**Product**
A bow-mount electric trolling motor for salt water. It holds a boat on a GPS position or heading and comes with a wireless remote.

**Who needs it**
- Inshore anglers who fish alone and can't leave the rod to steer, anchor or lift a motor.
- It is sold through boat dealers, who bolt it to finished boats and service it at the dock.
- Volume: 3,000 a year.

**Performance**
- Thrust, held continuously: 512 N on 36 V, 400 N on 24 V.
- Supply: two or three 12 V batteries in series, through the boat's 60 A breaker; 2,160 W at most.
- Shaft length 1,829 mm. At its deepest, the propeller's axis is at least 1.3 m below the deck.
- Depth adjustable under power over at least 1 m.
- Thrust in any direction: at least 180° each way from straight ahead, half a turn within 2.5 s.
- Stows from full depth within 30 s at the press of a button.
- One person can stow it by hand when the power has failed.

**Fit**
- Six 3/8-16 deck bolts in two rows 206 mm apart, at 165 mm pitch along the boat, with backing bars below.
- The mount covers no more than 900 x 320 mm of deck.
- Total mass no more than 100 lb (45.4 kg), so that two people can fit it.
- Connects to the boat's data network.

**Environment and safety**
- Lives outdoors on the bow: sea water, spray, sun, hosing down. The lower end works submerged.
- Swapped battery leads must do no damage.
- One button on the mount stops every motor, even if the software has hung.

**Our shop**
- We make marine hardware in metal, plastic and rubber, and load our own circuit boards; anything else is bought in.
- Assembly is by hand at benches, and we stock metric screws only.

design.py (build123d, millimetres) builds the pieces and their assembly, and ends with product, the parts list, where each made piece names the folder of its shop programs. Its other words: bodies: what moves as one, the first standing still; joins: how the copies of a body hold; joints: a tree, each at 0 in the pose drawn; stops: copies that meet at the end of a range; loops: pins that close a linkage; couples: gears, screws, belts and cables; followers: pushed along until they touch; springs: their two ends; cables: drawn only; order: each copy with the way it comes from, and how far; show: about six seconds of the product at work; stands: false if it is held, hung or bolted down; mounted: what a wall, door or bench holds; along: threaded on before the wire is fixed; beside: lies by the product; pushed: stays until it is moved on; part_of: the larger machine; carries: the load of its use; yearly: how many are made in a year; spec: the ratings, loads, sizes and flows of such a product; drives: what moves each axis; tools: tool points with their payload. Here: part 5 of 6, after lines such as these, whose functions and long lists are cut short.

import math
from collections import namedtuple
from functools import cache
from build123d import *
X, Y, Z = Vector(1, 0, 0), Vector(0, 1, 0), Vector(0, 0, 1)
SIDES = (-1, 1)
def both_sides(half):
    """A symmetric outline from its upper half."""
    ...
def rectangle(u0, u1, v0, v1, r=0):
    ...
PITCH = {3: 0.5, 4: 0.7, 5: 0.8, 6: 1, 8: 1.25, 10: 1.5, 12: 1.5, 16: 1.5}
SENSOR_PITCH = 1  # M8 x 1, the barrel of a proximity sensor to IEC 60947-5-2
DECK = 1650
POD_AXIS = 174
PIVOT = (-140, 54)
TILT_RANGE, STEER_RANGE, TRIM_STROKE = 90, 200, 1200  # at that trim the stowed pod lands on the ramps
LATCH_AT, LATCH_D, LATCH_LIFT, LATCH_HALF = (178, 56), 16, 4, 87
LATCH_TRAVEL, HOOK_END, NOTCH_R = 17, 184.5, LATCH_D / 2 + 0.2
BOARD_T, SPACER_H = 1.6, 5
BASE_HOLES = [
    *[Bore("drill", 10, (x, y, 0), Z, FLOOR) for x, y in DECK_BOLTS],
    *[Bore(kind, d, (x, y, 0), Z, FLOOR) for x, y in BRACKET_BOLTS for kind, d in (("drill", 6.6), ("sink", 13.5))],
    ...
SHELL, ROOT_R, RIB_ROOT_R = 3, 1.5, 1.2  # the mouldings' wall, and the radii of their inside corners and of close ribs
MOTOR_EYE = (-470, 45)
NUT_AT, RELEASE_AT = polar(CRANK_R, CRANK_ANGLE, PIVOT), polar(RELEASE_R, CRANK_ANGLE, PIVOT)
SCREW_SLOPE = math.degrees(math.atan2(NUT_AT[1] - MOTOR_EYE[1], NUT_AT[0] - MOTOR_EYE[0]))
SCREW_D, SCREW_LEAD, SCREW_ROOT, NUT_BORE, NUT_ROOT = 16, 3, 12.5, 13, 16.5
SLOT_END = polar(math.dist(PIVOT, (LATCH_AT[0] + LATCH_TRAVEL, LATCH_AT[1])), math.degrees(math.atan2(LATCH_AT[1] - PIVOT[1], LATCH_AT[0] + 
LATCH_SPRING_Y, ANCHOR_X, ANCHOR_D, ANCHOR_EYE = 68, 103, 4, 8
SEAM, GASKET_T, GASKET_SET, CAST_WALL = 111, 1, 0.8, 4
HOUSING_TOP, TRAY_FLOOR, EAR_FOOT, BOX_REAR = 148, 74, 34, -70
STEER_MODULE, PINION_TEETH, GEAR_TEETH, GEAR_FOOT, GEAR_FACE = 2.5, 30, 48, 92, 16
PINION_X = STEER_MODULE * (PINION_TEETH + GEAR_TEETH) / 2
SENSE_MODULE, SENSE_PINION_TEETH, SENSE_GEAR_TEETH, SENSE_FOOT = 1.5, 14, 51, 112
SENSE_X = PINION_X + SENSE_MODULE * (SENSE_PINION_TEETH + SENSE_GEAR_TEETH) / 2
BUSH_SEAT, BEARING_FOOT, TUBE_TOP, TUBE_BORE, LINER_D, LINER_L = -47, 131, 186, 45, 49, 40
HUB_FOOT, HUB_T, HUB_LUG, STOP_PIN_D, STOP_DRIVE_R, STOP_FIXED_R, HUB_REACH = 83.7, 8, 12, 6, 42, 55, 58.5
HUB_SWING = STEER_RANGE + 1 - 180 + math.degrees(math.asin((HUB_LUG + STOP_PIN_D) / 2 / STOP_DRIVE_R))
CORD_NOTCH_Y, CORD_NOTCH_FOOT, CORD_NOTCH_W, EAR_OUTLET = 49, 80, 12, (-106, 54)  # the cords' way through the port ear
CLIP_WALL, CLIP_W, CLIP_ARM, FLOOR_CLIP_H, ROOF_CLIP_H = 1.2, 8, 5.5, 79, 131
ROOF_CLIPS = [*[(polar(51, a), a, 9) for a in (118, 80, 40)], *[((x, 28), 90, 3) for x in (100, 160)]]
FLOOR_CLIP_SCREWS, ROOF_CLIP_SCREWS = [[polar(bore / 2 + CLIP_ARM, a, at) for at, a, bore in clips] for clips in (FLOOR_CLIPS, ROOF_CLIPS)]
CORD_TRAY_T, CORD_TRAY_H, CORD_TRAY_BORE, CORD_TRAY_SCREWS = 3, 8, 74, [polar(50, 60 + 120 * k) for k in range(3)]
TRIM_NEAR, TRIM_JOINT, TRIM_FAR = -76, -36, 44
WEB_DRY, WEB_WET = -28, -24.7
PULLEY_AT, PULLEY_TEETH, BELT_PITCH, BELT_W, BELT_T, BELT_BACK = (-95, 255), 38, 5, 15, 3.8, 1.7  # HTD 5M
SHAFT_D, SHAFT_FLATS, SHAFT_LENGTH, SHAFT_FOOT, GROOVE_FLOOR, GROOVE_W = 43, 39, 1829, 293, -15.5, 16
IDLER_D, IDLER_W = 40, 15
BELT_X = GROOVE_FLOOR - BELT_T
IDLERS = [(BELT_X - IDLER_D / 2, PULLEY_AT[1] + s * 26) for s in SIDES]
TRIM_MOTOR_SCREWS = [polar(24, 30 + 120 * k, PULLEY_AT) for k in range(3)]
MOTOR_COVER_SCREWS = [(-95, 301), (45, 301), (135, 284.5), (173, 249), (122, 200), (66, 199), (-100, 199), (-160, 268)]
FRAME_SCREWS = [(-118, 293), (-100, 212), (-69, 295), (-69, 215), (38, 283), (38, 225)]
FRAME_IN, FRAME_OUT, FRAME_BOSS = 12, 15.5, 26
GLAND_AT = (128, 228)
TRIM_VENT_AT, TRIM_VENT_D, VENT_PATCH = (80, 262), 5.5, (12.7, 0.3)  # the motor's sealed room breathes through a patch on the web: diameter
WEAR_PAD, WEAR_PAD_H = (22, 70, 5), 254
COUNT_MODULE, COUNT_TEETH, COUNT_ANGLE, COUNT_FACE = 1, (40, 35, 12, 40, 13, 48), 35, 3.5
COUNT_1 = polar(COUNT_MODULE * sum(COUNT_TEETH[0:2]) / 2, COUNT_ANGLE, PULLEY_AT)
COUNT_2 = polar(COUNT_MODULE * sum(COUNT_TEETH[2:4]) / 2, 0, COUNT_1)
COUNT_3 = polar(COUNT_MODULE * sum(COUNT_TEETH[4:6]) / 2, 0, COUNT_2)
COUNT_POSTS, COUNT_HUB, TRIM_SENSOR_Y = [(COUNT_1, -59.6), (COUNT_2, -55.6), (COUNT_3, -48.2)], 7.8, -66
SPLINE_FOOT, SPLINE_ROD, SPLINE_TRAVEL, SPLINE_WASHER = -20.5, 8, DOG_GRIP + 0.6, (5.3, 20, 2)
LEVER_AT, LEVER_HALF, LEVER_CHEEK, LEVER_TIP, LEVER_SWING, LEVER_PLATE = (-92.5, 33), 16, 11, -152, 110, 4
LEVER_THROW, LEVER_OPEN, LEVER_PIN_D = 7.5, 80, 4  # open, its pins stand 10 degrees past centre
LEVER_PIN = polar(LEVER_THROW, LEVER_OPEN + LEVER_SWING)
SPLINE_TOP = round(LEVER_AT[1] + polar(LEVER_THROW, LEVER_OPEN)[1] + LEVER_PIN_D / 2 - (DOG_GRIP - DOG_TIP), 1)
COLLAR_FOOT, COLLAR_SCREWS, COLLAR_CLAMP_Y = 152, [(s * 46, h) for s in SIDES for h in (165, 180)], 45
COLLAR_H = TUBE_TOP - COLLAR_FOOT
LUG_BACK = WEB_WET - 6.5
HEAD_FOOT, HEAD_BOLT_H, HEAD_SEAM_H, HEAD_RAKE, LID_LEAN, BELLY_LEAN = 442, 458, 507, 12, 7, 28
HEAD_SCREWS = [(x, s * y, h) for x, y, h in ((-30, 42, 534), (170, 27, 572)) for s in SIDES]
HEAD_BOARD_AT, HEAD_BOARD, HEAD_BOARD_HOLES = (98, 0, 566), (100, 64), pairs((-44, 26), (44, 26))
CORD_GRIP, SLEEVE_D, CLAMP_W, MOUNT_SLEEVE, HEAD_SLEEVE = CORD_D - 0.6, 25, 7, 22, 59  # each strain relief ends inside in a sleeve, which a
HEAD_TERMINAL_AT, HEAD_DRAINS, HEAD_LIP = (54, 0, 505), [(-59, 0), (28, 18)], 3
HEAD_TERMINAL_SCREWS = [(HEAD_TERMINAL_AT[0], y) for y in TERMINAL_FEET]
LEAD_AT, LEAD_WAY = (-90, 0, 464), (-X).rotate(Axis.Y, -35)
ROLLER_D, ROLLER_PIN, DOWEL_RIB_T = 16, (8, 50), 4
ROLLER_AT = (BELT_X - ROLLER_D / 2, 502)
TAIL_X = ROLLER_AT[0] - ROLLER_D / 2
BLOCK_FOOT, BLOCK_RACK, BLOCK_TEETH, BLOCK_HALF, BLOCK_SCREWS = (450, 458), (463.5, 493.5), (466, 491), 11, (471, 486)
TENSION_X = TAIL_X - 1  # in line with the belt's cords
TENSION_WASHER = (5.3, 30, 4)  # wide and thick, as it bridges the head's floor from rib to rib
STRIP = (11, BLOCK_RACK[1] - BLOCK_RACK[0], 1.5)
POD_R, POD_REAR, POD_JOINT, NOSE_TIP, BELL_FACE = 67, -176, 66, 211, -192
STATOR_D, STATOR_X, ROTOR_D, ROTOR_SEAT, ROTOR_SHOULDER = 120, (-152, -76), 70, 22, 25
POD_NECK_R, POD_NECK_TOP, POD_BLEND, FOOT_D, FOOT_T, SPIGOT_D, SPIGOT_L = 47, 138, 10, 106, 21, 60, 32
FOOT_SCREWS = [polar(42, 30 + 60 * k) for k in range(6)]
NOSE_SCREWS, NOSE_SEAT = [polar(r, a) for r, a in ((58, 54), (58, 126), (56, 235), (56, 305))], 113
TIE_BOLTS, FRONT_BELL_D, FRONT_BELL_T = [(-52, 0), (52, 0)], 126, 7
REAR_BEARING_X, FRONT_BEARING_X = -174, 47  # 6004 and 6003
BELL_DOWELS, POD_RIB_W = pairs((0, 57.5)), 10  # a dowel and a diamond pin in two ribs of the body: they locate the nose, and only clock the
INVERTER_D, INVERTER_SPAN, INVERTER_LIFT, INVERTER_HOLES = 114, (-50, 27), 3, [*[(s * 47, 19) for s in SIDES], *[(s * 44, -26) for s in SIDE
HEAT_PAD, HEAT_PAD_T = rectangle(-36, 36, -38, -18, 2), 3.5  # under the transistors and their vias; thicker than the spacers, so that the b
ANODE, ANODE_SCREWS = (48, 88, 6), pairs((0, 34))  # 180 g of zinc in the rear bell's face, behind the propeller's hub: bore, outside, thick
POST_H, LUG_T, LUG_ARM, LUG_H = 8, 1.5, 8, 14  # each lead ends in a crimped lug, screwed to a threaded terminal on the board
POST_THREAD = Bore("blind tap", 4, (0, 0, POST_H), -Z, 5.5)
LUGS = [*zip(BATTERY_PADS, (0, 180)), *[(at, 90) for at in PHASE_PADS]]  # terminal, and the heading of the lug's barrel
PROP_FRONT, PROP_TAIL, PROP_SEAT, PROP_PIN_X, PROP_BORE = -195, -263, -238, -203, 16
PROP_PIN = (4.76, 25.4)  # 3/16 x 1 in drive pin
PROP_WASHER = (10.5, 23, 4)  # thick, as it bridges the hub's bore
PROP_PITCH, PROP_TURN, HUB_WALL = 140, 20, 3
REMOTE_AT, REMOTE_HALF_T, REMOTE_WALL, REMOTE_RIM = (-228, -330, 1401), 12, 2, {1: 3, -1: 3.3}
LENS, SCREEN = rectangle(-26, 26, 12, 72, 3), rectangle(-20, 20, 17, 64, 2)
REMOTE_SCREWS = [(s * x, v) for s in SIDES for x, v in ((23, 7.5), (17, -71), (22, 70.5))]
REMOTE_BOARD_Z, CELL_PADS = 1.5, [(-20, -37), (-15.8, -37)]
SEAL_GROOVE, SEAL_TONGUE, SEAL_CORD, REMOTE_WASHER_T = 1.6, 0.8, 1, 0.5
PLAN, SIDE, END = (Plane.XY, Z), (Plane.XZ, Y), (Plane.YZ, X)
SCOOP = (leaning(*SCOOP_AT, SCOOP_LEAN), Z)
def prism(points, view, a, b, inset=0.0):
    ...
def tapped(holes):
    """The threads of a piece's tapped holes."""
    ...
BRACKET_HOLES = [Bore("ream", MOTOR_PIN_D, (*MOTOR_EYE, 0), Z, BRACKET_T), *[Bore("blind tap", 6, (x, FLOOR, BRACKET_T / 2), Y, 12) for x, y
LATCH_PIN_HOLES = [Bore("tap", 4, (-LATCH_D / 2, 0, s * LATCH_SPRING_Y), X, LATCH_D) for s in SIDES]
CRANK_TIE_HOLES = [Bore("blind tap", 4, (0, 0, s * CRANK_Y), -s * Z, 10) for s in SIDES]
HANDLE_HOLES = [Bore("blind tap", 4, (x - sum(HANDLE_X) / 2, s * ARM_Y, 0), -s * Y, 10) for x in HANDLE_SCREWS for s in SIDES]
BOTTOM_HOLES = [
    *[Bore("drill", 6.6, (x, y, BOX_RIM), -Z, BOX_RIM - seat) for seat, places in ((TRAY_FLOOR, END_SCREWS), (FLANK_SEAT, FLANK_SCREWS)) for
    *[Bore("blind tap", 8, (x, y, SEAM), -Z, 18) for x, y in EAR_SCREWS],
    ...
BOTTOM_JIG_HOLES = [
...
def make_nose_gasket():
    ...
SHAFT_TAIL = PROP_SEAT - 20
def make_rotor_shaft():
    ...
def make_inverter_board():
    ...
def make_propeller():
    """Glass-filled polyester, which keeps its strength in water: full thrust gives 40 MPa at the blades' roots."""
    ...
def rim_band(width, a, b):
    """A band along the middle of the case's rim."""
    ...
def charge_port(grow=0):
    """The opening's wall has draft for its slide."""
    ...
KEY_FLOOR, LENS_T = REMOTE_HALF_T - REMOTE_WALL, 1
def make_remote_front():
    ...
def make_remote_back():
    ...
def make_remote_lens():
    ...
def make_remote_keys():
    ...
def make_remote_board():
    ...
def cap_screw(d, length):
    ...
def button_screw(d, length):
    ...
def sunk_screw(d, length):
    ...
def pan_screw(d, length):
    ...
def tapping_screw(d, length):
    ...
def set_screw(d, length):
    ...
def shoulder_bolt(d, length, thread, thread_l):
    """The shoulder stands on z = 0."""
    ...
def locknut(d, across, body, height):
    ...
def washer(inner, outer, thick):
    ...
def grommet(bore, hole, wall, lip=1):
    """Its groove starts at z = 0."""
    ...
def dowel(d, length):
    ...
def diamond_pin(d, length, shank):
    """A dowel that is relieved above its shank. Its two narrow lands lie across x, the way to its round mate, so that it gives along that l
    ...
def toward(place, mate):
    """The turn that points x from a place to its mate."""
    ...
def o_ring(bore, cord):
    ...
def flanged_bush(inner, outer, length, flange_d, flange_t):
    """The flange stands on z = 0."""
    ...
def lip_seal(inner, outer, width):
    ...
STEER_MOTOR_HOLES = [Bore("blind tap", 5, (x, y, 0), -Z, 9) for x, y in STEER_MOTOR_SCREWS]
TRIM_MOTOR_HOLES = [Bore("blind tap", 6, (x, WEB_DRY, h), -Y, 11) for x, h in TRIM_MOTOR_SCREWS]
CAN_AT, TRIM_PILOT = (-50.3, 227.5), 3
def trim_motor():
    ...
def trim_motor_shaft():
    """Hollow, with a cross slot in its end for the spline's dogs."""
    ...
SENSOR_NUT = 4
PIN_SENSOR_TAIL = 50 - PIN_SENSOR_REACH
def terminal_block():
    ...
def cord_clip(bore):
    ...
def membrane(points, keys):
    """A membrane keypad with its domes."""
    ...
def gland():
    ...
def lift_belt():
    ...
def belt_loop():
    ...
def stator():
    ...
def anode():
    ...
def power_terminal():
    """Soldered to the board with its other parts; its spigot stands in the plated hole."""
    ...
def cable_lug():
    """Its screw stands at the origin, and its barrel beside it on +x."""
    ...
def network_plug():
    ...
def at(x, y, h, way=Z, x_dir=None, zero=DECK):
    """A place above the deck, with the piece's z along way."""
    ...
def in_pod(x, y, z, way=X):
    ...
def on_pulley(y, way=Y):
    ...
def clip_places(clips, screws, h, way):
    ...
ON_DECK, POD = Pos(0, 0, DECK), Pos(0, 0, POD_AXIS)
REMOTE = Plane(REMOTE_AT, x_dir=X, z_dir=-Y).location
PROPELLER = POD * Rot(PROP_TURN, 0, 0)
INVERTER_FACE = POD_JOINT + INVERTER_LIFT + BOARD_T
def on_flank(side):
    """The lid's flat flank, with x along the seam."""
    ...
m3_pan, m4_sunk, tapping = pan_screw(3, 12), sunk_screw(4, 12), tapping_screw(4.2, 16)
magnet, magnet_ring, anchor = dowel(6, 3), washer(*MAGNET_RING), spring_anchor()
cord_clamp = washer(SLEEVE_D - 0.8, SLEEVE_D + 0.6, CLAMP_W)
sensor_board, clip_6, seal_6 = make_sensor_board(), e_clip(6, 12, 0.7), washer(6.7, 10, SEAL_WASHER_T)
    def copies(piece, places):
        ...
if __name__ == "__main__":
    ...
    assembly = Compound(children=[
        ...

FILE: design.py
        *copies(cord_clip(3), clip_places(ROOF_CLIPS, ROOF_CLIP_SCREWS, ROOF_CLIP_H, -Z)[3:]),  # Sensor lead clip
        *copies(pan_screw(3, 8), [at(x, y, FLOOR_CLIP_H + CLIP_WALL) for x, y in FLOOR_CLIP_SCREWS] + [at(x, y, ROOF_CLIP_H - CLIP_WALL, -Z) for x, y in ROOF_CLIP_SCREWS]),  # Cord clip screw
        at(*EAR_OUTLET, EAR_FOOT) * grommet(19, 22, CAST_WALL),  # Ear grommet-1
        at(0, 0, HOUSING_TOP) * make_cord_tray(),  # Cord tray-1
        *copies(sunk_screw(4, 10), [at(x, y, HOUSING_TOP + CORD_TRAY_T) for x, y in CORD_TRAY_SCREWS]),  # Tray screw

        at(0, 0, COLLAR_FOOT) * make_tube_collar(),  # Tube collar-1
        at(14, COLLAR_CLAMP_Y, COLLAR_FOOT + COLLAR_H / 2, X) * cap_screw(8, 25),  # Clamp screw-1
        *copies(cap_screw(6, 20), [at(x, LUG_BACK, h, -Y) for x, h in COLLAR_SCREWS]),  # Collar screw
        ON_DECK * make_trim_middle(),  # Trim middle housing-1
        ON_DECK * make_trim_motor_cover(),  # Trim motor cover-1
        at(0, TRIM_JOINT, 0, -Y) * make_trim_gasket(),  # Trim gasket-1
        *copies(cap_screw(5, 20), [at(x, WEB_WET, h, Y) for x, h in MOTOR_COVER_SCREWS]),  # Motor cover screw
        ON_DECK * make_trim_outer_cover(),  # Trim outer cover-1
        *copies(tapping, [at(x, y + SHELL, h, Y) for (x, h), y in OUTER_WELLS]),  # Outer cover screw
        ON_DECK * make_trim_frame(),  # Trim frame-1
        *copies(cap_screw(5, 16), [at(x, FRAME_OUT, h, Y) for x, h in FRAME_SCREWS]),  # Frame screw
        *copies(make_wear_pad(), [at(0, s * WEB_WET, WEAR_PAD_H, s * Y) for s in (1, -1)]),  # Wear pad
        at(GLAND_AT[0], GLAND_FACE, GLAND_AT[1], Y) * gland(),  # Cord gland-1
        at(TRIM_VENT_AT[0], WEB_DRY, TRIM_VENT_AT[1], -Y) * washer(0, *VENT_PATCH),  # Vent patch-1
        ON_DECK * trim_motor(),  # Trim motor-1
        on_pulley(0) * trim_motor_shaft(),  # Trim motor shaft-1
        *copies(seal_6, [at(x, WEB_WET, h, Y) for x, h in TRIM_MOTOR_SCREWS]),  # Bolt seal
        *copies(cap_screw(6, 12), [at(x, WEB_WET + SEAL_WASHER_T, h, Y) for x, h in TRIM_MOTOR_SCREWS]),  # Trim motor screw
        on_pulley(WEB_DRY + TRIM_PILOT) * lip_seal(19.05, SEAL_BORE + 0.1, 3.2),  # Trim seal-1
        on_pulley(PULLEY_BOSS) * flanged_bush(INNER_BUSH[0] + 0.04, INNER_BUSH[1] + 0.04, INNER_BUSH[2], 34, 1.6),  # Inner pulley bush-1
        on_pulley(-PULLEY_BOSS, -Y) * flanged_bush(OUTER_BUSH[0] + 0.04, OUTER_BUSH[1] + 0.06, OUTER_BUSH[2] - 0.5, 28, 1.6),  # Outer pulley bush-1
        on_pulley(0) * make_lift_pulley(),  # Lift pulley-1
        on_pulley(0) * make_drive_spline(),  # Drive spline-1
        on_pulley(SPRING_FOOT) * make_spline_spring(),  # Spline spring-1
        on_pulley(SPLINE_TOP) * washer(*SPLINE_WASHER),  # Spline washer-1
        on_pulley(SPLINE_TOP + SPLINE_WASHER[2]) * button_screw(5, 12),  # Spline screw-1
        on_pulley(0) * make_count_shaft(),  # Count shaft-1
        on_pulley(COUNT_SEAL_Y) * o_ring(5.5, 1.5),  # Count O-ring-1
        at(*LEVER_AT, PULLEY_AT[1]) * make_release_lever(),  # Release lever-1
        *copies(dowel(6, 10), [at(*LEVER_AT, PULLEY_AT[1] + s * LEVER_CHEEK, s * Z) for s in SIDES]),  # Lever dowel
        *copies(o_ring(6, 1.5), [at(*LEVER_AT, PULLEY_AT[1] + s * LEVER_HALF) for s in SIDES]),  # Friction ring
        *copies(dowel(LEVER_PIN_D, 10), [at(LEVER_AT[0] + LEVER_PIN[0], LEVER_AT[1] + LEVER_PIN[1], PULLEY_AT[1] + s * (LEVER_HALF - 1), -s * Z) for s in SIDES]),  # Lever pin
        *copies(make_idler(), [at(x, 0, h, Y) for x, h in IDLERS]),  # Idler
        *copies(dowel(6, 40), [at(x, IDLER_BOSS - 11.8, h, Y) for x, h in IDLERS]),  # Idler pin
        *copies(washer(6.4, 12, 1.6), [at(x, s * IDLER_BOSS, h, s * Y) for s in (1, -1) for x, h in IDLERS]),  # Idler washer
        ON_DECK * belt_loop(),  # Belt loop-1
        on_pulley(COUNT_PINION_Y + COUNT_FACE, -Y) * make_count_pinion(),  # Count pinion-1
        on_pulley(COUNT_PINION_Y, -Y) * clip_6,  # Pinion clip-2
        at(COUNT_1[0], COUNT_POSTS[0][1] - 0.1, COUNT_1[1], -Y) * make_first_count_gear(),  # First count gear-1
        at(COUNT_2[0], COUNT_POSTS[1][1] - 0.1, COUNT_2[1], -Y) * make_second_count_gear(),  # Second count gear-1
        at(COUNT_3[0], COUNT_POSTS[2][1] - 0.1, COUNT_3[1], -Y) * make_magnet_gear(),  # Magnet gear-1
        *copies(shoulder_bolt(5, COUNT_HUB + 0.2, 4, 6), [at(x, y, h, -Y) for (x, h), y in COUNT_POSTS]),  # Count gear bolt
        at(COUNT_3[0], COUNT_POSTS[2][1] - 0.1 - MAGNET_HUB, COUNT_3[1], -Y) * magnet_ring,  # Ring magnet-2
        at(COUNT_3[0], TRIM_SENSOR_Y - BOARD_T, COUNT_3[1], Y) * sensor_board,  # Rotation sensor board-2
        *copies(pan_screw(3, 8), [at(x, TRIM_SENSOR_Y - BOARD_T, h, -Y) for x, h in TRIM_SENSOR_SCREWS]),  # Sensor screw

        Pos(0, 0, SHAFT_FOOT) * composite_shaft(),  # Shaft-1
        Location() * lift_belt(),  # Lift belt-1
        Pos(0, 0, FOOT_Z) * make_foot_flange(),  # Foot flange-1
        Pos(0, 0, FOOT_Z + NECK_SEAL_H) * o_ring(54, 3.5),  # Neck O-ring-1
        Pos(0, 0, FOOT_Z + LEAD_SEAL_FOOT) * make_lead_seal(),  # Lead seal-1
        *copies(dowel(*FOOT_PIN), [at(0, s * (SHAFT_FLATS / 2 - FOOT_PIN_DEPTH), FOOT_PIN_H, s * Y, zero=FOOT_Z) for s in SIDES]),  # Foot pin
        *copies(cap_screw(6, 25), [Pos(x, y, FOOT_Z + FOOT_SEAT) for x, y in FOOT_SCREWS]),  # Foot screw
        Pos(0, 0, FOOT_Z) * make_belt_rack(),  # Belt rack-1
        at(BELT_X - RACK_BACK, 0, (RACK_FOOT + FOOT_T) / 2, -X, Y, FOOT_Z) * make_belt_keeper(),  # Belt keeper-1
        at(BELT_X - RACK_BACK - KEEPER_T - 25, 0, RACK_SCREW_H, -X, Y, FOOT_Z) * set_screw(6, 25),  # Belt set screw-1
        ON_DECK * make_head_base(),  # Head base-1
        ON_DECK * make_head_lid(),  # Head lid-1
        *copies(tapping, [at(x, y, h - SHELL, -Z) for x, y, h in HEAD_SCREWS]),  # Head screw
        at(0, -BOLT_FACE, HEAD_BOLT_H, -Y) * button_screw(6, 80),  # Head bolt-1
        at(0, BOLT_FACE, HEAD_BOLT_H, Y) * locknut(6, 10, 5.2, 7),  # Head nut-1
        *copies(make_head_bezel(), [on_flank(s) for s in SIDES]),  # Head bezel
        ON_DECK * SCOOP[0].location * membrane(both_sides([(-22, 21, 5), (20, 15, 10)]), [(15, 2, 7), (10, -10, -9)]),  # Head keypad-1
        at(*HEAD_BOARD_AT) * make_head_board(),  # Head board-1
        *copies(tapping_screw(2.9, 9.5), [at(x, y, HEAD_BOARD_AT[2], -Z) for x, y in HEAD_BOARD_SCREWS]),  # Head board screw
        ON_DECK * RELIEF_PLANE.location * make_head_relief(),  # Head strain relief-1
        ON_DECK * RELIEF_PLANE.location * Plane((1 - HEAD_SLEEVE, 0, 0), x_dir=Z, z_dir=X).location * cord_clamp,  # Cord clamp-2
        at(*HEAD_TERMINAL_AT, Z, Y) * terminal_block(),  # Terminal block-1
        *copies(tapping, [at(x, y, HEAD_TERMINAL_AT[2] + 6) for x, y in HEAD_TERMINAL_SCREWS]),  # Head terminal screw
        at(*LEAD_AT, LEAD_WAY) * network_plug(),  # Network plug-1
        at(ROLLER_AT[0], 0, ROLLER_AT[1], Y) * make_belt_roller(),  # Belt roller-1
        at(ROLLER_AT[0], -ROLLER_PIN[1] / 2, ROLLER_AT[1], Y) * dowel(*ROLLER_PIN),  # Roller dowel-1
        at(0, BLOCK_HALF, 0, -Y) * make_belt_block(),  # Belt block-1
        at(TAIL_X, 0, sum(BLOCK_SCREWS) / 2, X) * make_belt_strip(),  # Belt strip-1
        *copies(m3_pan, [at(TAIL_X + STRIP[2], 0, h, X) for h in BLOCK_SCREWS]),  # Belt screw
        at(TENSION_X, 0, HEAD_FOOT, -Z) * washer(*TENSION_WASHER),  # Tension washer-1
        at(TENSION_X, 0, HEAD_FOOT - TENSION_WASHER[2], -Z) * cap_screw(5, 20),  # Tension screw-1

        POD * make_pod_body(),  # Pod body-1
        POD * make_rear_bell(),  # Rear end bell-1
        in_pod(ANODE_FLOOR, 0, 0, -X) * anode(),  # Anode-1
        *copies(m4_sunk, [in_pod(ANODE_FLOOR - ANODE[2], y, z, -X) for y, z in ANODE_SCREWS]),  # Anode screw
        POD * make_front_bell(),  # Front end bell-1
        POD * make_nose(),  # Nose-1
        in_pod(POD_JOINT, 0, 0) * make_nose_gasket(),  # Nose gasket-1
        *copies(washer(5.7, 9, SEAL_WASHER_T), [in_pod(NOSE_SEAT, y, z) for y, z in NOSE_SCREWS]),  # Nose screw seal
        *copies(cap_screw(5, 65), [in_pod(NOSE_SEAT + SEAL_WASHER_T, y, z) for y, z in NOSE_SCREWS]),  # Nose screw
        *copies(seal_6, [in_pod(TIE_SEAT, y, z, -X) for y, z in TIE_BOLTS]),  # Bolt seal
        *copies(cap_screw(6, 250), [in_pod(TIE_SEAT - SEAL_WASHER_T, y, z, -X) for y, z in TIE_BOLTS]),  # Through bolt
        in_pod(sum(BELL_GROOVE) / 2, 0, 0) * o_ring(115.5, 2.5),  # Bell O-ring-1
        POD * stator(),  # Stator-1
        in_pod(STATOR_X[0], 0, 0) * washer(ROTOR_SEAT, ROTOR_D, STATOR_X[1] - STATOR_X[0]),  # Rotor-1

        PROPELLER * make_rotor_shaft(),  # Rotor shaft-1
        in_pod(REAR_BEARING_X, 0, 0) * washer(20, 27, 12),  # Rear bearing inner-1
        in_pod(REAR_BEARING_X, 0, 0) * washer(27.1, 42, 12),  # Rear bearing outer-1
        in_pod(FRONT_BEARING_X, 0, 0) * washer(17, 22.8, 10),  # Front bearing inner-1
        in_pod(FRONT_BEARING_X, 0, 0) * washer(22.9, 35, 10),  # Front bearing outer-1
        in_pod(REAR_BEARING_X - 1, 0, 0) * washer(33, 41.5, 1),  # Bearing washer-1
        *copies(lip_seal(20, 32.1, 7), [in_pod(BELL_FACE + 8 * k + 8, 0, 0, -X) for k in range(2)]),  # Propeller seal
        in_pod(POD_JOINT + INVERTER_LIFT, 0, 0) * make_inverter_board(),  # Inverter board-1
        *copies(power_terminal(), [in_pod(INVERTER_FACE, y, z) for (y, z), _ in LUGS]),  # Power terminal
        *copies(cable_lug(), [in_pod(INVERTER_FACE + POST_H, y, z) * Rot(0, 0, heading) for (y, z), heading in LUGS]),  # Cable lug
        *copies(cap_screw(4, 6), [in_pod(INVERTER_FACE + POST_H + LUG_T, y, z) for (y, z), _ in LUGS]),  # Lug screw
        in_pod(BELL_BACK - 6.5, *BELL_DOWELS[0]) * dowel(4, 20),  # Bell dowel-1
        in_pod(BELL_BACK - 6.5, *BELL_DOWELS[1]) * toward(*BELL_DOWELS) * diamond_pin(4, 20, 13),  # Bell diamond pin-1
        *copies(washer(3.2, 6, INVERTER_LIFT), [in_pod(POD_JOINT, y, z) for y, z in INVERTER_HOLES]),  # Board spacer
        *copies(pan_screw(3, 10), [in_pod(INVERTER_FACE, y, z) for y, z in INVERTER_HOLES]),  # Board screw
        in_pod(POD_JOINT, 0, 0) * prism(HEAT_PAD, PLAN, 0, HEAT_PAD_T),  # Thermal pad-1
        *copies(grommet(11.4, WIRE_HOLE_D, FRONT_BELL_T, 0.8), [in_pod(BELL_BACK, *hole) for hole in WIRE_HOLES]),  # Lead grommet
        in_pod(BELL_BACK, *PHASE_HOLE) * grommet(16.4, PHASE_HOLE_D, FRONT_BELL_T, 0.8),  # Phase grommet-1
        PROPELLER * make_propeller(),  # Propeller-1
        PROPELLER * Pos(PROP_PIN_X, PROP_PIN[1] / 2, 0) * Rot(90, 0, 0) * dowel(*PROP_PIN),  # Drive pin-1
        in_pod(PROP_SEAT, 0, 0, -X) * washer(*PROP_WASHER),  # Propeller washer-1
        in_pod(PROP_SEAT - PROP_WASHER[2], 0, 0, -X) * locknut(10, 16, 8.4, 11.4),  # Propeller nut-1

        REMOTE * make_remote_front(),  # Remote front-1
        REMOTE * make_remote_back(),  # Remote back-1
        REMOTE * Pos(0, 0, REMOTE_HALF_T - LENS_T) * make_remote_lens(),  # Remote lens-1
        REMOTE * make_remote_keys(),  # Remote keys-1
        REMOTE * Pos(0, 0, REMOTE_BOARD_Z) * make_remote_board(),  # Remote board-1
        REMOTE * Pos(0, 0, REMOTE_BOARD_Z + BOARD_T) * prism(SCREEN, PLAN, 0, KEY_FLOOR - REMOTE_BOARD_Z - BOARD_T - 0.3, -2),  # Remote display-1
        REMOTE * Pos(0, 0, -KEY_FLOOR) * prism(rectangle(-17, 17, -55, -5, 3), PLAN, 0, 8),  # Remote cell-1
        REMOTE * Pos(0, 0, -SEAL_GROOVE) * rim_band(SEAL_CORD, 0, SEAL_CORD),  # Remote seal-1
        REMOTE * charge_port(0.6),  # Remote bung-1
        *copies(washer(2.2, 4.6, REMOTE_WASHER_T), [REMOTE * Pos(u, v, REMOTE_BOARD_Z - 2 - REMOTE_WASHER_T) for u, v in REMOTE_SCREWS]),  # Remote screw seal
        *copies(tapping_screw(2.2, 9.5), [REMOTE * Pos(u, v, REMOTE_BOARD_Z - 2 - REMOTE_WASHER_T) * Rot(180, 0, 0) for u, v in REMOTE_SCREWS]),  # Remote screw
    ])


# ================================================================ Product
WHITE, BLACK, WHITE_PAINT = "#f2f2f0 plastic", "black plastic", "#f2f2f0 paint"
STAINLESS, DIE_CAST, BAR, ACETAL, NYLON, EPDM = "stainless steel 316", "aluminium A380", "aluminium 6061-T6", "acetal (POM)", "PA6-GF30", "rubber EPDM"
SPRING_WIRE = "stainless steel 304"


def thread(male, d, pitch, start, end):
    return [{"male": male, "d": d, "pitch": pitch, "from": list(start), "to": list(end)}]


MADE = {
    "Base": ("aluminium 6063-T6", "black paint", tapped(BASE_HOLES)),
    "Starboard cover": ("ASA", WHITE), "Port cover": ("ASA", WHITE), "Centre cover": ("ASA", WHITE), "Mount bezel": ("ASA", "#303234 plastic"),
    "Starboard ramp": (NYLON, BLACK), "Port ramp": (NYLON, BLACK), "Stow pad": (ACETAL, BLACK), "Guide pad": (ACETAL, BLACK), "Mount strain relief": (EPDM, "black rubber"),
    "Main board": ("FR4", "green plastic"), "Motor bracket": (BAR, "aluminium", tapped(BRACKET_HOLES)), "Motor pin": (STAINLESS, "stainless steel"),
    "Tilt screw": (STAINLESS, "stainless steel"), "Tilt nut": ("phosphor bronze", "bronze"), "Latch spring": (SPRING_WIRE, "stainless steel"), "Controller box": ("ASA", BLACK), "Cord tray": ("ASA", WHITE),
    "Crank plate": (STAINLESS, "blackened steel"), "Crank tie": (STAINLESS, "stainless steel", tapped(CRANK_TIE_HOLES)), "Starboard latch arm": (STAINLESS, "blackened steel"), "Port latch arm": (STAINLESS, "blackened steel"),
    "Latch handle": (BAR, "black paint", tapped(HANDLE_HOLES)), "Latch pin": (STAINLESS, "stainless steel", tapped(LATCH_PIN_HOLES)), "Pivot pin": (STAINLESS, "stainless steel"), "Pivot bush": (ACETAL, BLACK),
    "Steering bottom housing": (DIE_CAST, WHITE_PAINT, tapped(BOTTOM_HOLES + BOTTOM_JIG_HOLES)), "Steering top housing": (DIE_CAST, WHITE_PAINT, tapped(TOP_HOLES + TOP_JIG_HOLES)), "Steering gasket": (EPDM, "black rubber"),
    "Output tube": (BAR, "aluminium"), "Shaft liner": (ACETAL, BLACK), "Keyed liner": (ACETAL, BLACK), "Stop hub": ("aluminium 5052-H32", "aluminium"), "Output gear": ("steel C45", "blackened steel"), "Steering pinion": ("steel C45", "blackened steel"),
    "Motor plate": ("aluminium 5052-H32", "aluminium", tapped(MOTOR_PLATE_BORES)), "Sensor pinion": (ACETAL, WHITE), "Sensor gear": ("PA6", WHITE), "Rotation sensor board": ("FR4", "green plastic"),
    "Tube collar": (BAR, "aluminium", tapped(COLLAR_HOLES)), "Trim middle housing": (DIE_CAST, WHITE_PAINT, tapped(MIDDLE_HOLES)), "Trim motor cover": (DIE_CAST, WHITE_PAINT, tapped(MOTOR_COVER_HOLES)),
    "Trim gasket": (EPDM, "black rubber"), "Trim outer cover": ("ASA", WHITE), "Trim frame": (NYLON, BLACK), "Wear pad": (ACETAL, BLACK),
    "Lift pulley": (BAR, "aluminium"), "Drive spline": (STAINLESS, "stainless steel", tapped([SPLINE_HOLE])), "Release lever": (BAR, "aluminium"), "Idler": (ACETAL, WHITE),
    "Spline spring": (SPRING_WIRE, "stainless steel"), "Count shaft": (STAINLESS, "stainless steel"),
    "Count pinion": (ACETAL, WHITE), "First count gear": ("PA6", WHITE), "Second count gear": (ACETAL, WHITE), "Magnet gear": ("PA6", WHITE),
    "Lead seal": (EPDM, "black rubber"),
    "Foot flange": (BAR, "black paint", tapped(FOOT_JIG_HOLES)), "Belt rack": ("PBT-GF30", BLACK), "Belt keeper": ("aluminium 5052-H32", "aluminium"), "Belt strip": (STAINLESS, "stainless steel"), "Belt block": (BAR, "aluminium", tapped(BLOCK_HOLES)), "Belt roller": (ACETAL, WHITE),
    "Head base": ("ASA", WHITE), "Head lid": ("ASA", WHITE), "Head bezel": ("ASA", "#55585b plastic"), "Head board": ("FR4", "green plastic"), "Head strain relief": (EPDM, "black rubber"),
    "Pod body": ("aluminium A356", WHITE_PAINT, tapped(POD_HOLES + POD_RIB_HOLES)), "Rear end bell": ("aluminium A356", WHITE_PAINT, tapped(ANODE_HOLES)), "Front end bell": ("aluminium A356", "aluminium", tapped(FRONT_BELL_HOLES)),
    "Nose": (DIE_CAST, WHITE_PAINT), "Nose gasket": (EPDM, "#d8d8d6 plastic"), "Inverter board": ("FR4", "green plastic"), "Propeller": ("PBT-GF30", BLACK),
    "Rotor shaft": (STAINLESS, "stainless steel", thread(True, 10, 1.5, (SHAFT_TAIL, 0, 0), (PROP_SEAT - 2, 0, 0))),
    "Remote front": ("ASA", "#26282a plastic"), "Remote back": ("ASA", "#26282a plastic"), "Remote lens": ("acrylic", "clear"), "Remote keys": ("silicone", "#4a4d50 plastic"), "Remote board": ("FR4", "green plastic"),
}
# Screws are stainless A4, and machine screws have a locking patch.
STANDARD = {
    "Cover washer": "ISO7089 M6", "Cover screw": "ISO7380 M6x12", "Centre washer": "ISO7089 M5", "Centre screw": "ISO4762 M5x10", "Clip screw": "ISO4762 M5x8", "Ramp screw": "ISO4762 M8x12", "Pad screw": "ISO7380 M5x16", "Guide screw": "ISO10642 M3x8", "Box screw": "ISO4762 M4x8", "Board screw": "ISO7045 M3x10", "Terminal screw": "ISO4762 M4x10",
    "Bracket bolt": "ISO10642 M6x16", "Motor clip": "DIN6799 12", "Handle screw": "ISO10642 M4x12", "Crank screw": "ISO10642 M4x12", "Arm magnet": "MAGNET 6x3",
    "Housing screw": "ISO4762 M6x55", "Flank screw": "ISO4762 M6x40", "Tray screw": "ISO10642 M4x10", "Ear screw": "ISO4762 M8x30", "Housing dowel": "ISO2338 5x16", "Stow magnet": "MAGNET 6x3",
    "Tube O-ring": "ORING 55x3", "Pinion clip": "DIN6799 6", "Plate screw": "ISO4762 M5x16", "Steering motor screw": "ISO7380 M5x16", "Sensor screw": "ISO7045 M3x8", "Cord clip screw": "ISO7045 M3x8",
    "Clamp screw": "ISO4762 M8x25", "Collar screw": "ISO4762 M6x20", "Motor cover screw": "ISO4762 M5x20", "Outer cover screw": "TAPPING 4.2x16", "Frame screw": "ISO4762 M5x16", "Cord gland": "GLAND M16",
    "Trim motor screw": "ISO4762 M6x12", "Idler washer": "NYLON M6", "Spline screw": "ISO7380 M5x12", "Count O-ring": "ORING 5.5x1.5", "Bell dowel": "ISO2338 4x20", "Head terminal screw": "TAPPING 4.2x16",
    "Friction ring": "ORING 6x1.5", "Neck O-ring": "ORING 54x3.5", "Foot screw": "ISO4762 M6x25", "Belt set screw": "ISO4026 M6x25", "Head screw": "TAPPING 4.2x16", "Head nut": "ISO7040 M6",
    "Head board screw": "TAPPING 2.9x9.5", "Belt screw": "ISO7045 M3x12", "Tension screw": "ISO4762 M5x20", "Nose screw": "ISO4762 M5x65", "Anode screw": "ISO10642 M4x12", "Lug screw": "ISO4762 M4x6",
    "Bell O-ring": "ORING 115.5x2.5", "Rear bearing inner": "BEARING 6004", "Rear bearing outer": "BEARING 6004", "Front bearing inner": "BEARING 6003", "Front bearing outer": "BEARING 6003",
    "Propeller nut": "ISO7040 M10", "Remote screw": "TAPPING 2.2x9.5",
}
TILT_MOTOR = "DC gear motor 24 V 150 W, planetary 1:40, 88 rpm, 14 N m, with clevis eye and thrust bearing"
STEERING_MOTOR = "DC gear motor 24 V 90 W, planetary 1:130, 27 rpm, 22 N m"
TRIM_MOTOR = "DC worm gear motor 42 mm 24 V 80 W, 1:90, 41 rpm, 10 N m, with brake and hollow shaft"
POD_MOTOR = "frameless brushless motor 120 mm 36 V 1750 W, 1200 rpm, 14 N m, wound to Kv 50, with Hall sensors"  # so wound, it gives its 400 N on two batteries; on three the inverter limits its speed
STOP_PIN = "hardened grooved pin ISO 8740 6 x 20"
STEERING_BEARING, BELT = "stainless ball bearing 6811-2RS 55 x 72 x 9", "open timing belt HTD 5M 15 mm"
UNITS = {  # what it is, material, finish, grams, threads
    "Tilt motor": (TILT_MOTOR, "steel", "black paint", 1700), "Tilt motor shaft": (TILT_MOTOR, "steel", "steel", 54),
    "Steering motor": (STEERING_MOTOR, "steel", "steel", 1900, tapped(STEER_MOTOR_HOLES)), "Steering motor shaft": (STEERING_MOTOR, "steel", "steel", 46),
    "Trim motor": (TRIM_MOTOR, "steel", "steel", 1250, tapped(TRIM_MOTOR_HOLES)), "Trim motor shaft": (TRIM_MOTOR, "steel", "steel", 52),
    "Stator": (POD_MOTOR, "steel", "copper", 4100), "Rotor": (POD_MOTOR, "steel", "steel", 1900),
    "Steering bearing inner": (STEERING_BEARING, "stainless steel", "stainless steel", 32), "Steering bearing outer": (STEERING_BEARING, "stainless steel", "stainless steel", 55),
    "Shaft": ("pultruded carbon-fibre epoxy tube 43 x 31 with flats, groove and insulating skin, ends sealed, 1829 long", "carbon fibre composite", BLACK, 1750),
    "Foot pin": ("insulating dowel pin 6 x 13, epoxy laminate G10", "phenolic laminate", "green plastic", 0.7), "Spline washer": ("large washer 5.3 x 20 x 2", "stainless steel", "stainless steel", 4.6),
    "Propeller washer": ("thick washer 10.5 x 23 x 4", "stainless steel", "stainless steel", 10.4),
    "Crank bush": ("flanged PTFE-lined bronze plain bearing 25 x 28 x 5.5", "phosphor bronze", "bronze", 10),
    "Cord clamp": ("stepless crimp ring cord clamp 25.6 x 7", "stainless steel", "stainless steel", 4), "Phase grommet": ("rubber grommet 16 x 19", "rubber", "black rubber", 1.3),
    "Remote seal": ("soft silicone O-ring 130 x 1, 40 Shore A, laid in the case's groove", "silicone", "black rubber", 0.4), "Remote screw seal": ("nylon sealing washer 2.2 x 4.6 x 0.5", "PA6", WHITE, 0.01),
    "Remote bung": ("silicone sealing plug for a USB-C opening 13 x 7", "silicone", "black rubber", 0.4),
    "Lift belt": (BELT, "rubber", "black rubber", 115), "Belt loop": (BELT, "rubber", "black rubber", 12),
    "Indicator panel": ("membrane keypad with power button and two LEDs", "PET", "light grey plastic", 4), "Head keypad": ("membrane keypad with pair button and LED", "PET", "light grey plastic", 2),
    "Deploy stop": ("hard polyurethane rubber buffer 20 x 24, 95 Shore A, 900 N/mm, with M6 stud", "rubber", "black rubber", 12, thread(True, 6, 1, (0, 0, 0), (0, 0, -6))),
    "State sensor": ("Hall proximity sensor M8 x 1, 5 V IP67", "stainless steel", "stainless steel", 9, thread(True, 8, SENSOR_PITCH, (0, 0, 0), (0, 0, -8))),
    "Release pin sensor": ("factor 1 inductive proximity sensor M8 x 1, 50 long, range 6 mm, 5 V IP67", "stainless steel", "stainless steel", 14, thread(True, 8, SENSOR_PITCH, (0, 0, SENSOR_NUT), (0, 0, PIN_SENSOR_TAIL - 3))),
    "Spring anchor": ("spring anchor post M4 x 13 with cross hole", "stainless steel", "stainless steel", 1.2, thread(True, ANCHOR_D, PITCH[ANCHOR_D], (0, 0, 0), (0, 0, -5))),
    "Pivot clip": ("retaining ring circlip DIN 471 25 x 1.2", "stainless spring steel", "stainless steel", 2), "Potting resin": ("polyurethane potting resin", "polyurethane resin", BLACK, 290),
    "Wall grommet": ("rubber grommet 7 x 10", "rubber", "black rubber", 0.8), "Latch clip": ("crescent retaining ring 16 x 1", "stainless spring steel", "stainless steel", 0.8),
    "Battery lead clip": ("rubber-lined P-clip 16 x 12", "stainless steel", "stainless steel", 8), "Network lead clip": ("rubber-lined P-clip 5 x 12", "stainless steel", "stainless steel", 4),
    "Floor clip": ("nylon P-clip 6 x 8", "PA6", WHITE, 0.4), "Roof clip": ("nylon P-clip 9 x 8", "PA6", WHITE, 0.5), "Sensor lead clip": ("nylon P-clip 3 x 8", "PA6", WHITE, 0.3),
    "Screw pin": ("hardened grooved pin ISO 8740 6 x 24", "stainless steel", "stainless steel", 5.3), "Stop pin": (STOP_PIN, "stainless steel", "stainless steel", 4.4),
    "Gear pin": (STOP_PIN, "stainless steel", "stainless steel", 4.4), "Idler pin": ("hardened dowel pin ISO 8734 6 x 40", "stainless steel", "stainless steel", 8.8),
    "Housing diamond pin": ("diamond locating pin 5 x 16, knurled shank 8", "stainless steel", "stainless steel", 2), "Bell diamond pin": ("diamond locating pin 4 x 20, knurled shank 13", "stainless steel", "stainless steel", 1.7),
    "Lever dowel": ("grooved pin ISO 8741 6 x 10", "stainless steel", "stainless steel", 2.2), "Lever pin": ("grooved pin ISO 8741 4 x 10", "stainless steel", "stainless steel", 1),
    "Tube seal": ("shaft lip seal 55 x 63 x 5", "rubber NBR", "black rubber", 5), "Liner key": ("parallel key DIN 6885 8 x 7 x 28", "stainless steel", "stainless steel", 11.6),
    "Bolt seal": ("bonded seal washer M6, 6.7 x 10 x 1", "stainless steel", "stainless steel", 0.3), "Nose screw seal": ("bonded seal washer M5, 5.7 x 9 x 1", "stainless steel", "stainless steel", 0.3),
    "Tension washer": ("thick fender washer 5.3 x 30 x 4", "stainless steel", "stainless steel", 22), "Roller dowel": ("grooved pin ISO 8742 8 x 50", "stainless steel", "stainless steel", 20),
    "Board spacer": ("nylon spacer 3.2 x 6 x 3", "PA6", WHITE, 0.07), "Terminal block": ("two-pole stud terminal block M6 48 V 100 A, with sealing boots", "PBT-GF30", BLACK, 42),
    "Polarity switch": ("potted reverse-polarity protection MOSFET module 60 V 100 A, 1 milliohm, three M6 studs with sealing boots", "aluminium", BLACK, 70),
    "Fuse holder": ("sealed holder with a 58 V 20 A blade fuse and two 2.5 mm2 leads", "PA6", BLACK, 16),
    "Release pin": ("push-button ball-lock pin 10 x 105, hardened 17-4 PH", "stainless steel", "stainless steel", 110),
    "Vent plug": ("pressure vent plug M12 x 1.5", "PA6", BLACK, 2, thread(True, 12, 1.5, (0, 0, 0), (0, 0, -6))), "Vent patch": ("self-adhesive vent patch 12.7, ePTFE membrane on a polyester carrier", "polyester", WHITE, 0.03),
    "Lower bush": ("flanged PTFE-filled polymer plain bearing 55 x 60 x 50", ACETAL, BLACK, 33), "Top bush": ("flanged polymer plain bearing 55.4 x 60 x 6", ACETAL, BLACK, 6),
    "Thrust washer": ("polymer thrust washer 55 x 72 x 2", ACETAL, BLACK, 4), "Gear key": ("parallel key DIN 6885 8 x 7 x 15", "steel", "steel", 6), "Pinion key": ("parallel key DIN 6885 4 x 4 x 14", "steel", "steel", 1.6),
    "Retaining ring": ("retaining ring circlip DIN 471 60 x 2", "spring steel", "blackened steel", 15), "Steering seal": ("shaft lip seal 12 x 20 x 5", "rubber NBR", "black rubber", 1.2),
    "Sensor gear bolt": ("shoulder screw 6 x 28 M5", "stainless steel", "stainless steel", 9, thread(True, 5, 0.8, (0, 0, 0), (0, 0, -6))),
    "Count gear bolt": ("shoulder screw 5 x 8 M4", "stainless steel", "stainless steel", 3, thread(True, 4, 0.7, (0, 0, 0), (0, 0, -6))),
    "Ring magnet": ("diametric ring magnet 16 x 3.2 x 3", "steel", "steel", 4.3), "Cord grommet": ("rubber sealing grommet 6 x 12, for a wall of 4", "rubber", "black rubber", 1),
    "Cord seal": ("split slide-in grommet for two 6 mm cords and a 3 mm lead", "rubber", "black rubber", 3), "Ear grommet": ("rubber grommet 19 x 22", "rubber", "black rubber", 1.2), "Lead grommet": ("rubber grommet 11 x 14", "rubber", "black rubber", 1),
    "Trim seal": ("shaft lip seal 3/4 x 1 x 1/8 in", "rubber NBR", "black rubber", 0.9), "Propeller seal": ("shaft lip seal 20 x 32 x 7", "rubber NBR", "black rubber", 3.5),
    "Inner pulley bush": ("flanged polymer plain bearing 25.4 x 28.6 x 9.5", ACETAL, BLACK, 2.4), "Outer pulley bush": ("flanged polymer plain bearing 19.05 x 22.2 x 10", ACETAL, BLACK, 2),
    "Network plug": ("M12 network plug with cap and moulded lead", "PA6", BLACK, 18), "Bearing washer": ("wave spring washer for a 42 mm bearing", "spring steel", "steel", 1.5),
    "Thermal pad": ("thermal gap pad 3.5 mm, 6 W/mK, 35 Shore 00", "silicone", "grey plastic", 16), "Drive pin": ("drive pin 3/16 x 1 in", "stainless steel", "stainless steel", 3.5), "Anode": ("zinc ring anode 48 x 88 x 6, with two countersunk holes", "zinc", "zinc", 180),
    "Power terminal": ("solder-in threaded power terminal M4, 85 A, tinned", "brass", "steel", 2.9, tapped([POST_THREAD])), "Cable lug": ("tinned crimp cable lug 10 mm2, M4, angled 90 degrees", "copper", "steel", 3.5),
    "Head bolt": ("button head bolt M6 x 80", "stainless steel", "stainless steel", 18, thread(True, 6, 1, (0, 0, -56), (0, 0, -80))),
    "Through bolt": ("through bolt M6 x 250, hex socket", "stainless steel", "stainless steel", 56, thread(True, 6, 1, (0, 0, -225), (0, 0, -250))),
    "Remote display": ("LCD module 2.4 in 3.3 V", "glass", "#30353c plastic", 22), "Remote cell": ("lithium polymer cell 3.7 V 1500 mAh with protection and thermistor", "aluminium", "aluminium", 28),
}
PIECES = {
    **{name: {"folder": name.lower().replace(" ", "_"), "material": m, "finish": f, **({"threads": t[0]} if t else {})} for name, (m, f, *t) in MADE.items()},
    **{name: {"bought": size, **({} if size.startswith(("MAGNET", "ORING", "NYLON", "GLAND", "BEARING")) else {"material": STAINLESS, "finish": "stainless steel"})} for name, size in STANDARD.items()},
    **{name: {"bought": what, "material": m, "finish": f, "grams": g, **({"threads": t[0]} if t else {})} for name, (what, m, f, g, *t) in UNITS.items()},
}
PIECES["Retaining ring"]["flexible"] = PIECES["Pivot clip"]["flexible"] = PIECES["Latch clip"]["flexible"] = True


def named(*names):
    """Copies by name: "Pin" is Pin-1, "Pin 1-4" is Pin-1 to Pin-4, "Pin 2" is Pin-2."""
    out = []
    for name in names:
        stem, _, numbers = name.rpartition(" ") if name[-1].isdigit() else (name, "", "1")
        first, _, last = numbers.partition("-")
        out += [name] if name[0] == "@" else [f"{stem}-{k}" for k in range(int(first), int(last or first) + 1)]
    return out


def point(x, y, h, zero=DECK):
    return [round(x, 3), round(y, 3), round(zero + h, 3)]


def joint(name, kind, on, moves, where, axis, span=None, **words):
    return {"name": name, "type": kind, "on": on, "moves": moves, "at": where, "axis": list(axis), **({"range": span} if span else {}), **words}


def geared(follows, drive, ratio, *between, **words):
    return {"follows": follows, "drive": drive, "ratio": ratio, "between": named(*between), **words}


def joined(how, holder, *others):
    return [[*named(holder), other, how] for other in named(*others)]


def put(name, way=None, travel=40, **words):
    return {"put": named(*([name] if isinstance(name, str) else name)), **({"from": list(way), "travel": travel} if way else {}), **words}


def group(name, *steps):
    return {"group": name, "steps": list(steps)}


SCREW_WAY = X.rotate(Axis.Y, -SCREW_SLOPE)
PIN_WAY = Y.rotate(Axis.X, PROP_TURN)
SLOT_WAY = Vector(SLOT_END[0] - LATCH_AT[0], 0, SLOT_END[1] - LATCH_AT[1]).normalized()

BODIES = {
    "mount": named("Base"),
    "tilt motor": named("Tilt motor"),
    "tilt screw": named("Tilt motor shaft", "Tilt screw", "Screw pin"),
    "tilt nut": named("Tilt nut"),
    "crank": named("Crank plate 1-2", "Crank bush 1-2", "Crank tie", "Crank screw 1-2", "Starboard latch arm", "Port latch arm", "Latch handle", "Handle screw 1-4", "Arm magnet 1-2", "Release pin"),
    "latch pin": named("Latch pin", "Latch clip 1-2", "Spring anchor 3-4"),
    "steering housing": named("Steering bottom housing", "Steering top housing", "Steering gasket", "Housing screw 1-4", "Flank screw 1-2", "Ear screw 1-2", "Housing dowel 1-2", "Housing diamond pin 1-2", "Stow magnet", "Vent plug", "Lower bush", "Top bush",
                              "Release pin sensor", "Tube seal", "Tube O-ring", "Cord tray", "Tray screw 1-3", "Spring anchor 1-2", "Latch spring 1-2",
                              "Steering bearing outer", "Stop pin 1-2", "Motor plate", "Plate screw 1-4", "Steering motor", "Steering motor screw 1-4", "Steering seal", "Sensor gear bolt", "Rotation sensor board",
                              "Sensor screw 1-2", "Cord grommet", "Cord seal", "Ear grommet", "Pivot bush 1-2", "Floor clip 1-2", "Roof clip 1-3", "Sensor lead clip 1-2", "Cord clip screw 1-7"),
    "steering pinion": named("Steering motor shaft", "Steering pinion", "Pinion key", "Sensor pinion", "Pinion clip 1"),
    "sensor gear": named("Sensor gear", "Ring magnet"),
    "stop hub": named("Stop hub"),
    "trim housing": named("Output tube", "Thrust washer", "Steering bearing inner", "Shaft liner", "Keyed liner", "Liner key", "Output gear", "Gear pin", "Gear key", "Retaining ring", "Tube collar", "Clamp screw", "Collar screw 1-4",
                          "Trim middle housing", "Trim motor cover", "Trim gasket", "Motor cover screw 1-8", "Trim outer cover", "Outer cover screw 1-5", "Trim frame", "Frame screw 1-6", "Wear pad 1-2", "Cord gland", "Vent patch",
                          "Trim motor", "Bolt seal 1-3", "Trim motor screw 1-3", "Trim seal", "Inner pulley bush", "Outer pulley bush", "Idler pin 1-2", "Idler washer 1-4", "Belt loop", "Count gear bolt 1-3",
                          "Rotation sensor board 2", "Sensor screw 3-4"),
    "pulley": named("Lift pulley", "Trim motor shaft", "Spline spring", "Count shaft", "Count O-ring", "Count pinion", "Pinion clip 2"),  # with the dogs in; raised by hand, their ramps click over the motor's shaft
    "spline": named("Drive spline", "Spline washer", "Spline screw"),
    "release lever": named("Release lever", "Lever pin 1-2", "Lever dowel 1-2", "Friction ring 1-2"),
    "lower idler": named("Idler 1"), "upper idler": named("Idler 2"),
    "first count gear": named("First count gear"), "second count gear": named("Second count gear"), "magnet gear": named("Magnet gear", "Ring magnet 2"),
    "shaft": named("Shaft", "Lift belt", "Foot flange", "Foot pin 1-2", "Lead seal", "Neck O-ring", "Foot screw 1-6", "Belt rack", "Belt keeper", "Belt strip", "Belt set screw", "Head base", "Head lid", "Head screw 1-4", "Head bolt", "Head nut", "Head bezel 1-2", "Head keypad",
                   "Head board", "Head board screw 1-4", "Head strain relief", "Cord clamp 2", "Terminal block", "Head terminal screw 1-2", "Network plug", "Belt roller", "Roller dowel", "Belt block", "Belt screw 1-2", "Tension washer", "Tension screw", "Pod body", "Rear end bell", "Front end bell", "Nose",
                   "Nose gasket", "Nose screw 1-4", "Through bolt 1-2", "Bell O-ring", "Stator", "Rear bearing outer", "Front bearing outer", "Bearing washer", "Propeller seal 1-2", "Inverter board", "Board spacer 1-4",
                   "Board screw 1-4", "Thermal pad", "Lead grommet 1-2", "Phase grommet", "Bell dowel", "Bell diamond pin", "Nose screw seal 1-4", "Bolt seal 4-5", "Anode", "Anode screw 1-2",
                   "Power terminal 1-5", "Cable lug 1-5", "Lug screw 1-5"),
    "propeller": named("Rotor", "Rotor shaft", "Rear bearing inner", "Front bearing inner", "Propeller", "Drive pin", "Propeller washer", "Propeller nut"),
}
AT_PIVOT, AT_PULLEY = point(PIVOT[0], 0, PIVOT[1]), point(PULLEY_AT[0], 0, PULLEY_AT[1])
JOINTS = [
    joint("tilt", "hinge", "mount", "steering housing", AT_PIVOT, -Y, [0, TILT_RANGE], after={"latch": LATCH_LIFT, "trim": 960, "steer": -90}),
    joint("steer", "hinge", "steering housing", "trim housing", point(0, 0, BEARING_FOOT), Z, [-STEER_RANGE, STEER_RANGE]),
    joint("trim", "slide", "trim housing", "shaft", point(0, 0, PULLEY_AT[1]), Z, [0, TRIM_END]),
    joint("propeller", "hinge", "shaft", "propeller", point(REAR_BEARING_X, 0, 0, POD_AXIS), X),
    joint("latch", "hinge", "steering housing", "crank", AT_PIVOT, -Y, [0, LATCH_LIFT], after={"tilt": 0}, holds_by=named("Tilt nut", "Tilt screw")),
    joint("latch pin", "slide", "steering housing", "latch pin", point(LATCH_AT[0], 0, LATCH_AT[1]), X, [0, LATCH_TRAVEL]),
    joint("tilt motor swing", "hinge", "mount", "tilt motor", point(MOTOR_EYE[0], 0, MOTOR_EYE[1]), -Y),
    joint("tilt screw", "hinge", "tilt motor", "tilt screw", point(MOTOR_EYE[0], 0, MOTOR_EYE[1]), SCREW_WAY),
    joint("tilt nut", "slide", "tilt motor", "tilt nut", point(NUT_AT[0], 0, NUT_AT[1]), SCREW_WAY, [-68, 0]),
    joint("steering pinion", "hinge", "steering housing", "steering pinion", point(PINION_X, 0, GEAR_FOOT), Z),
    joint("sensor gear", "hinge", "steering housing", "sensor gear", point(SENSE_X, 0, SENSE_FOOT), Z),
    joint("stop hub", "hinge", "steering housing", "stop hub", point(0, 0, HUB_FOOT), Z, [-round(HUB_SWING), round(HUB_SWING)]),
    joint("pulley", "hinge", "trim housing", "pulley", AT_PULLEY, -Y),
    joint("spline", "slide", "pulley", "spline", AT_PULLEY, Y, [0, SPLINE_TRAVEL]),
    joint("release lever", "hinge", "trim housing", "release lever", point(*LEVER_AT, PULLEY_AT[1]), -Z, [0, LEVER_SWING], holds_by=named("Friction ring 1", "Trim frame")),
    *[joint(name, "hinge", "trim housing", name, point(x, 0, h), -Y) for name, (x, h) in zip(("lower idler", "upper idler"), IDLERS)],
    *[joint(name, "hinge", "trim housing", name, point(x, y, h), -Y) for name, ((x, h), y) in zip(("first count gear", "second count gear", "magnet gear"), COUNT_POSTS)],
]
IDLER_RATE = 360 / (math.pi * IDLER_D)
COUPLES = [
    geared("tilt screw", "tilt nut", -360 / SCREW_LEAD, "Tilt screw", "Tilt nut"),
    geared("steering pinion", "steer", -GEAR_TEETH / PINION_TEETH, "Steering pinion", "Output gear"),
    geared("sensor gear", "steering pinion", -SENSE_PINION_TEETH / SENSE_GEAR_TEETH, "Sensor gear", "Sensor pinion"),
    # The pulley's teeth haul the belt, which is fast to both ends of the shaft; the idlers roll on its back.
    geared("lower idler", "trim", IDLER_RATE, "Idler 1", "Lift belt", friction=True),
    geared("upper idler", "trim", IDLER_RATE, "Idler 2", "Lift belt", friction=True),
    geared("pulley", "trim", -360 / (PULLEY_TEETH * BELT_PITCH), "Lift pulley", "Shaft", belt="Belt loop-1"),
    geared("first count gear", "pulley", -COUNT_TEETH[0] / COUNT_TEETH[1], "First count gear", "Count pinion"),
    geared("second count gear", "first count gear", -COUNT_TEETH[2] / COUNT_TEETH[3], "Second count gear", "First count gear"),
    geared("magnet gear", "second count gear", -COUNT_TEETH[4] / COUNT_TEETH[5], "Magnet gear", "Second count gear"),
]

JOINS = [
    *joined("glue", "Starboard cover", "Mount bezel 1"), *joined("glue", "Port cover", "Mount bezel 2"), *joined("glue", "Centre cover", "Indicator panel"),
    *joined("snap", "Base", "Wall grommet 1-2"), *joined("snap", "Latch pin", "Latch clip 1-2"), *joined("press", "Base", "Pivot pin"), *joined("snap", "Pivot pin", "Pivot clip"), *joined("glue", "Potting resin", "Controller box", "Main board"),
    *joined("press", "Crank plate 1", "Crank bush 1"), *joined("press", "Crank plate 2", "Crank bush 2"), *joined("press", "Tilt screw", "Screw pin"), *joined("glue", "Starboard latch arm", "Arm magnet 1"), *joined("glue", "Port latch arm", "Arm magnet 2"),
    *joined("snap", "Release pin", "Port latch arm"),  # its balls lock until the button is pressed
    *joined("press", "Steering bottom housing", "Pivot bush 1-2", "Lower bush", "Tube seal", "Stop pin 1-2", "Housing dowel 1-2", "Housing diamond pin 1-2"), *joined("press", "Steering top housing", "Top bush"),
    *joined("glue", "Steering top housing", "Stow magnet"), *joined("snap", "Steering top housing", "Cord grommet"),
    *joined("snap", "Steering bottom housing", "Ear grommet"), *joined("snap", "Front end bell", "Lead grommet 1-2", "Phase grommet"),
    *joined("snap", "Output tube", "Shaft liner"), *joined("press", "Output tube", "Keyed liner", "Steering bearing inner"), *joined("press", "Output gear", "Gear pin"),
    *joined("press", "Motor plate", "Steering seal"), *joined("press", "Steering motor shaft", "Steering pinion", "Sensor pinion"), *joined("glue", "Sensor gear", "Ring magnet 1"),
    *joined("clamp", "Tube collar", "Output tube"), *joined("press", "Trim middle housing", "Trim seal", "Inner pulley bush", "Idler pin 1-2", "Wear pad 1"), *joined("press", "Trim frame", "Outer pulley bush", "Wear pad 2"),
    *joined("press", "Release lever", "Lever pin 1-2", "Lever dowel 1-2"), *joined("press", "Count shaft", "Count pinion"), *joined("glue", "Magnet gear", "Ring magnet 2"), *joined("glue", "Trim middle housing", "Vent patch"),
    *joined("glue", "Shaft", "Foot flange", "Belt rack", "Foot pin 1-2"), *joined("press", "Foot flange", "Lead seal"),
    *joined("clamp", "Cord clamp 1", "Mount strain relief"), *joined("clamp", "Cord clamp 2", "Head strain relief"),
    *joined("press", "Belt roller", "Roller dowel"), *joined("glue", "Head base", "Network plug"), *joined("glue", "Front end bell", "Thermal pad"), *joined("solder", "Inverter board", "Power terminal 1-5"),
    *joined("glue", "Head lid", "Head bezel 1-2", "Head keypad"),
    *joined("press", "Pod body", "Stator", "Bell dowel", "Bell diamond pin"), *joined("press", "Rotor shaft", "Rotor", "Rear bearing inner", "Front bearing inner"), *joined("press", "Rear end bell", "Propeller seal 1-2"),
    *joined("glue", "Remote front", "Remote lens"), *joined("press", "Remote front", "Remote bung"), *joined("glue", "Remote board", "Remote display"), *joined("glue", "Remote back", "Remote cell"),
]
ORDER = [
    put("Base"), put("Guide pad 1", Y, 20), put("Guide pad 2", -Y, 20), put("Guide screw 1-2", Y, 20), put("Guide screw 3-4", -Y, 20),
    put("Deploy stop 1-2", Z, 100), put("Stow pad", Z, 100), put("Pad screw 1-2", Z, 100), put("Motor bracket 1-2", Z, 100), put("Bracket bolt 1-4", -Z),
    group("controller", put("Controller box"), put("Main board", Z), put("Potting resin", in_place="poured")),
    put("@controller", Z, 100), put("Box screw 1-3", Z, 100), put(["Polarity switch", "Fuse holder"], Z, 100), put("Terminal screw 1-4", Z, 100),
    put("State sensor 1-2", -Y, 60), put("State sensor 3", Y, 60), put("Wall grommet 1", -Y), put("Wall grommet 2", Y),
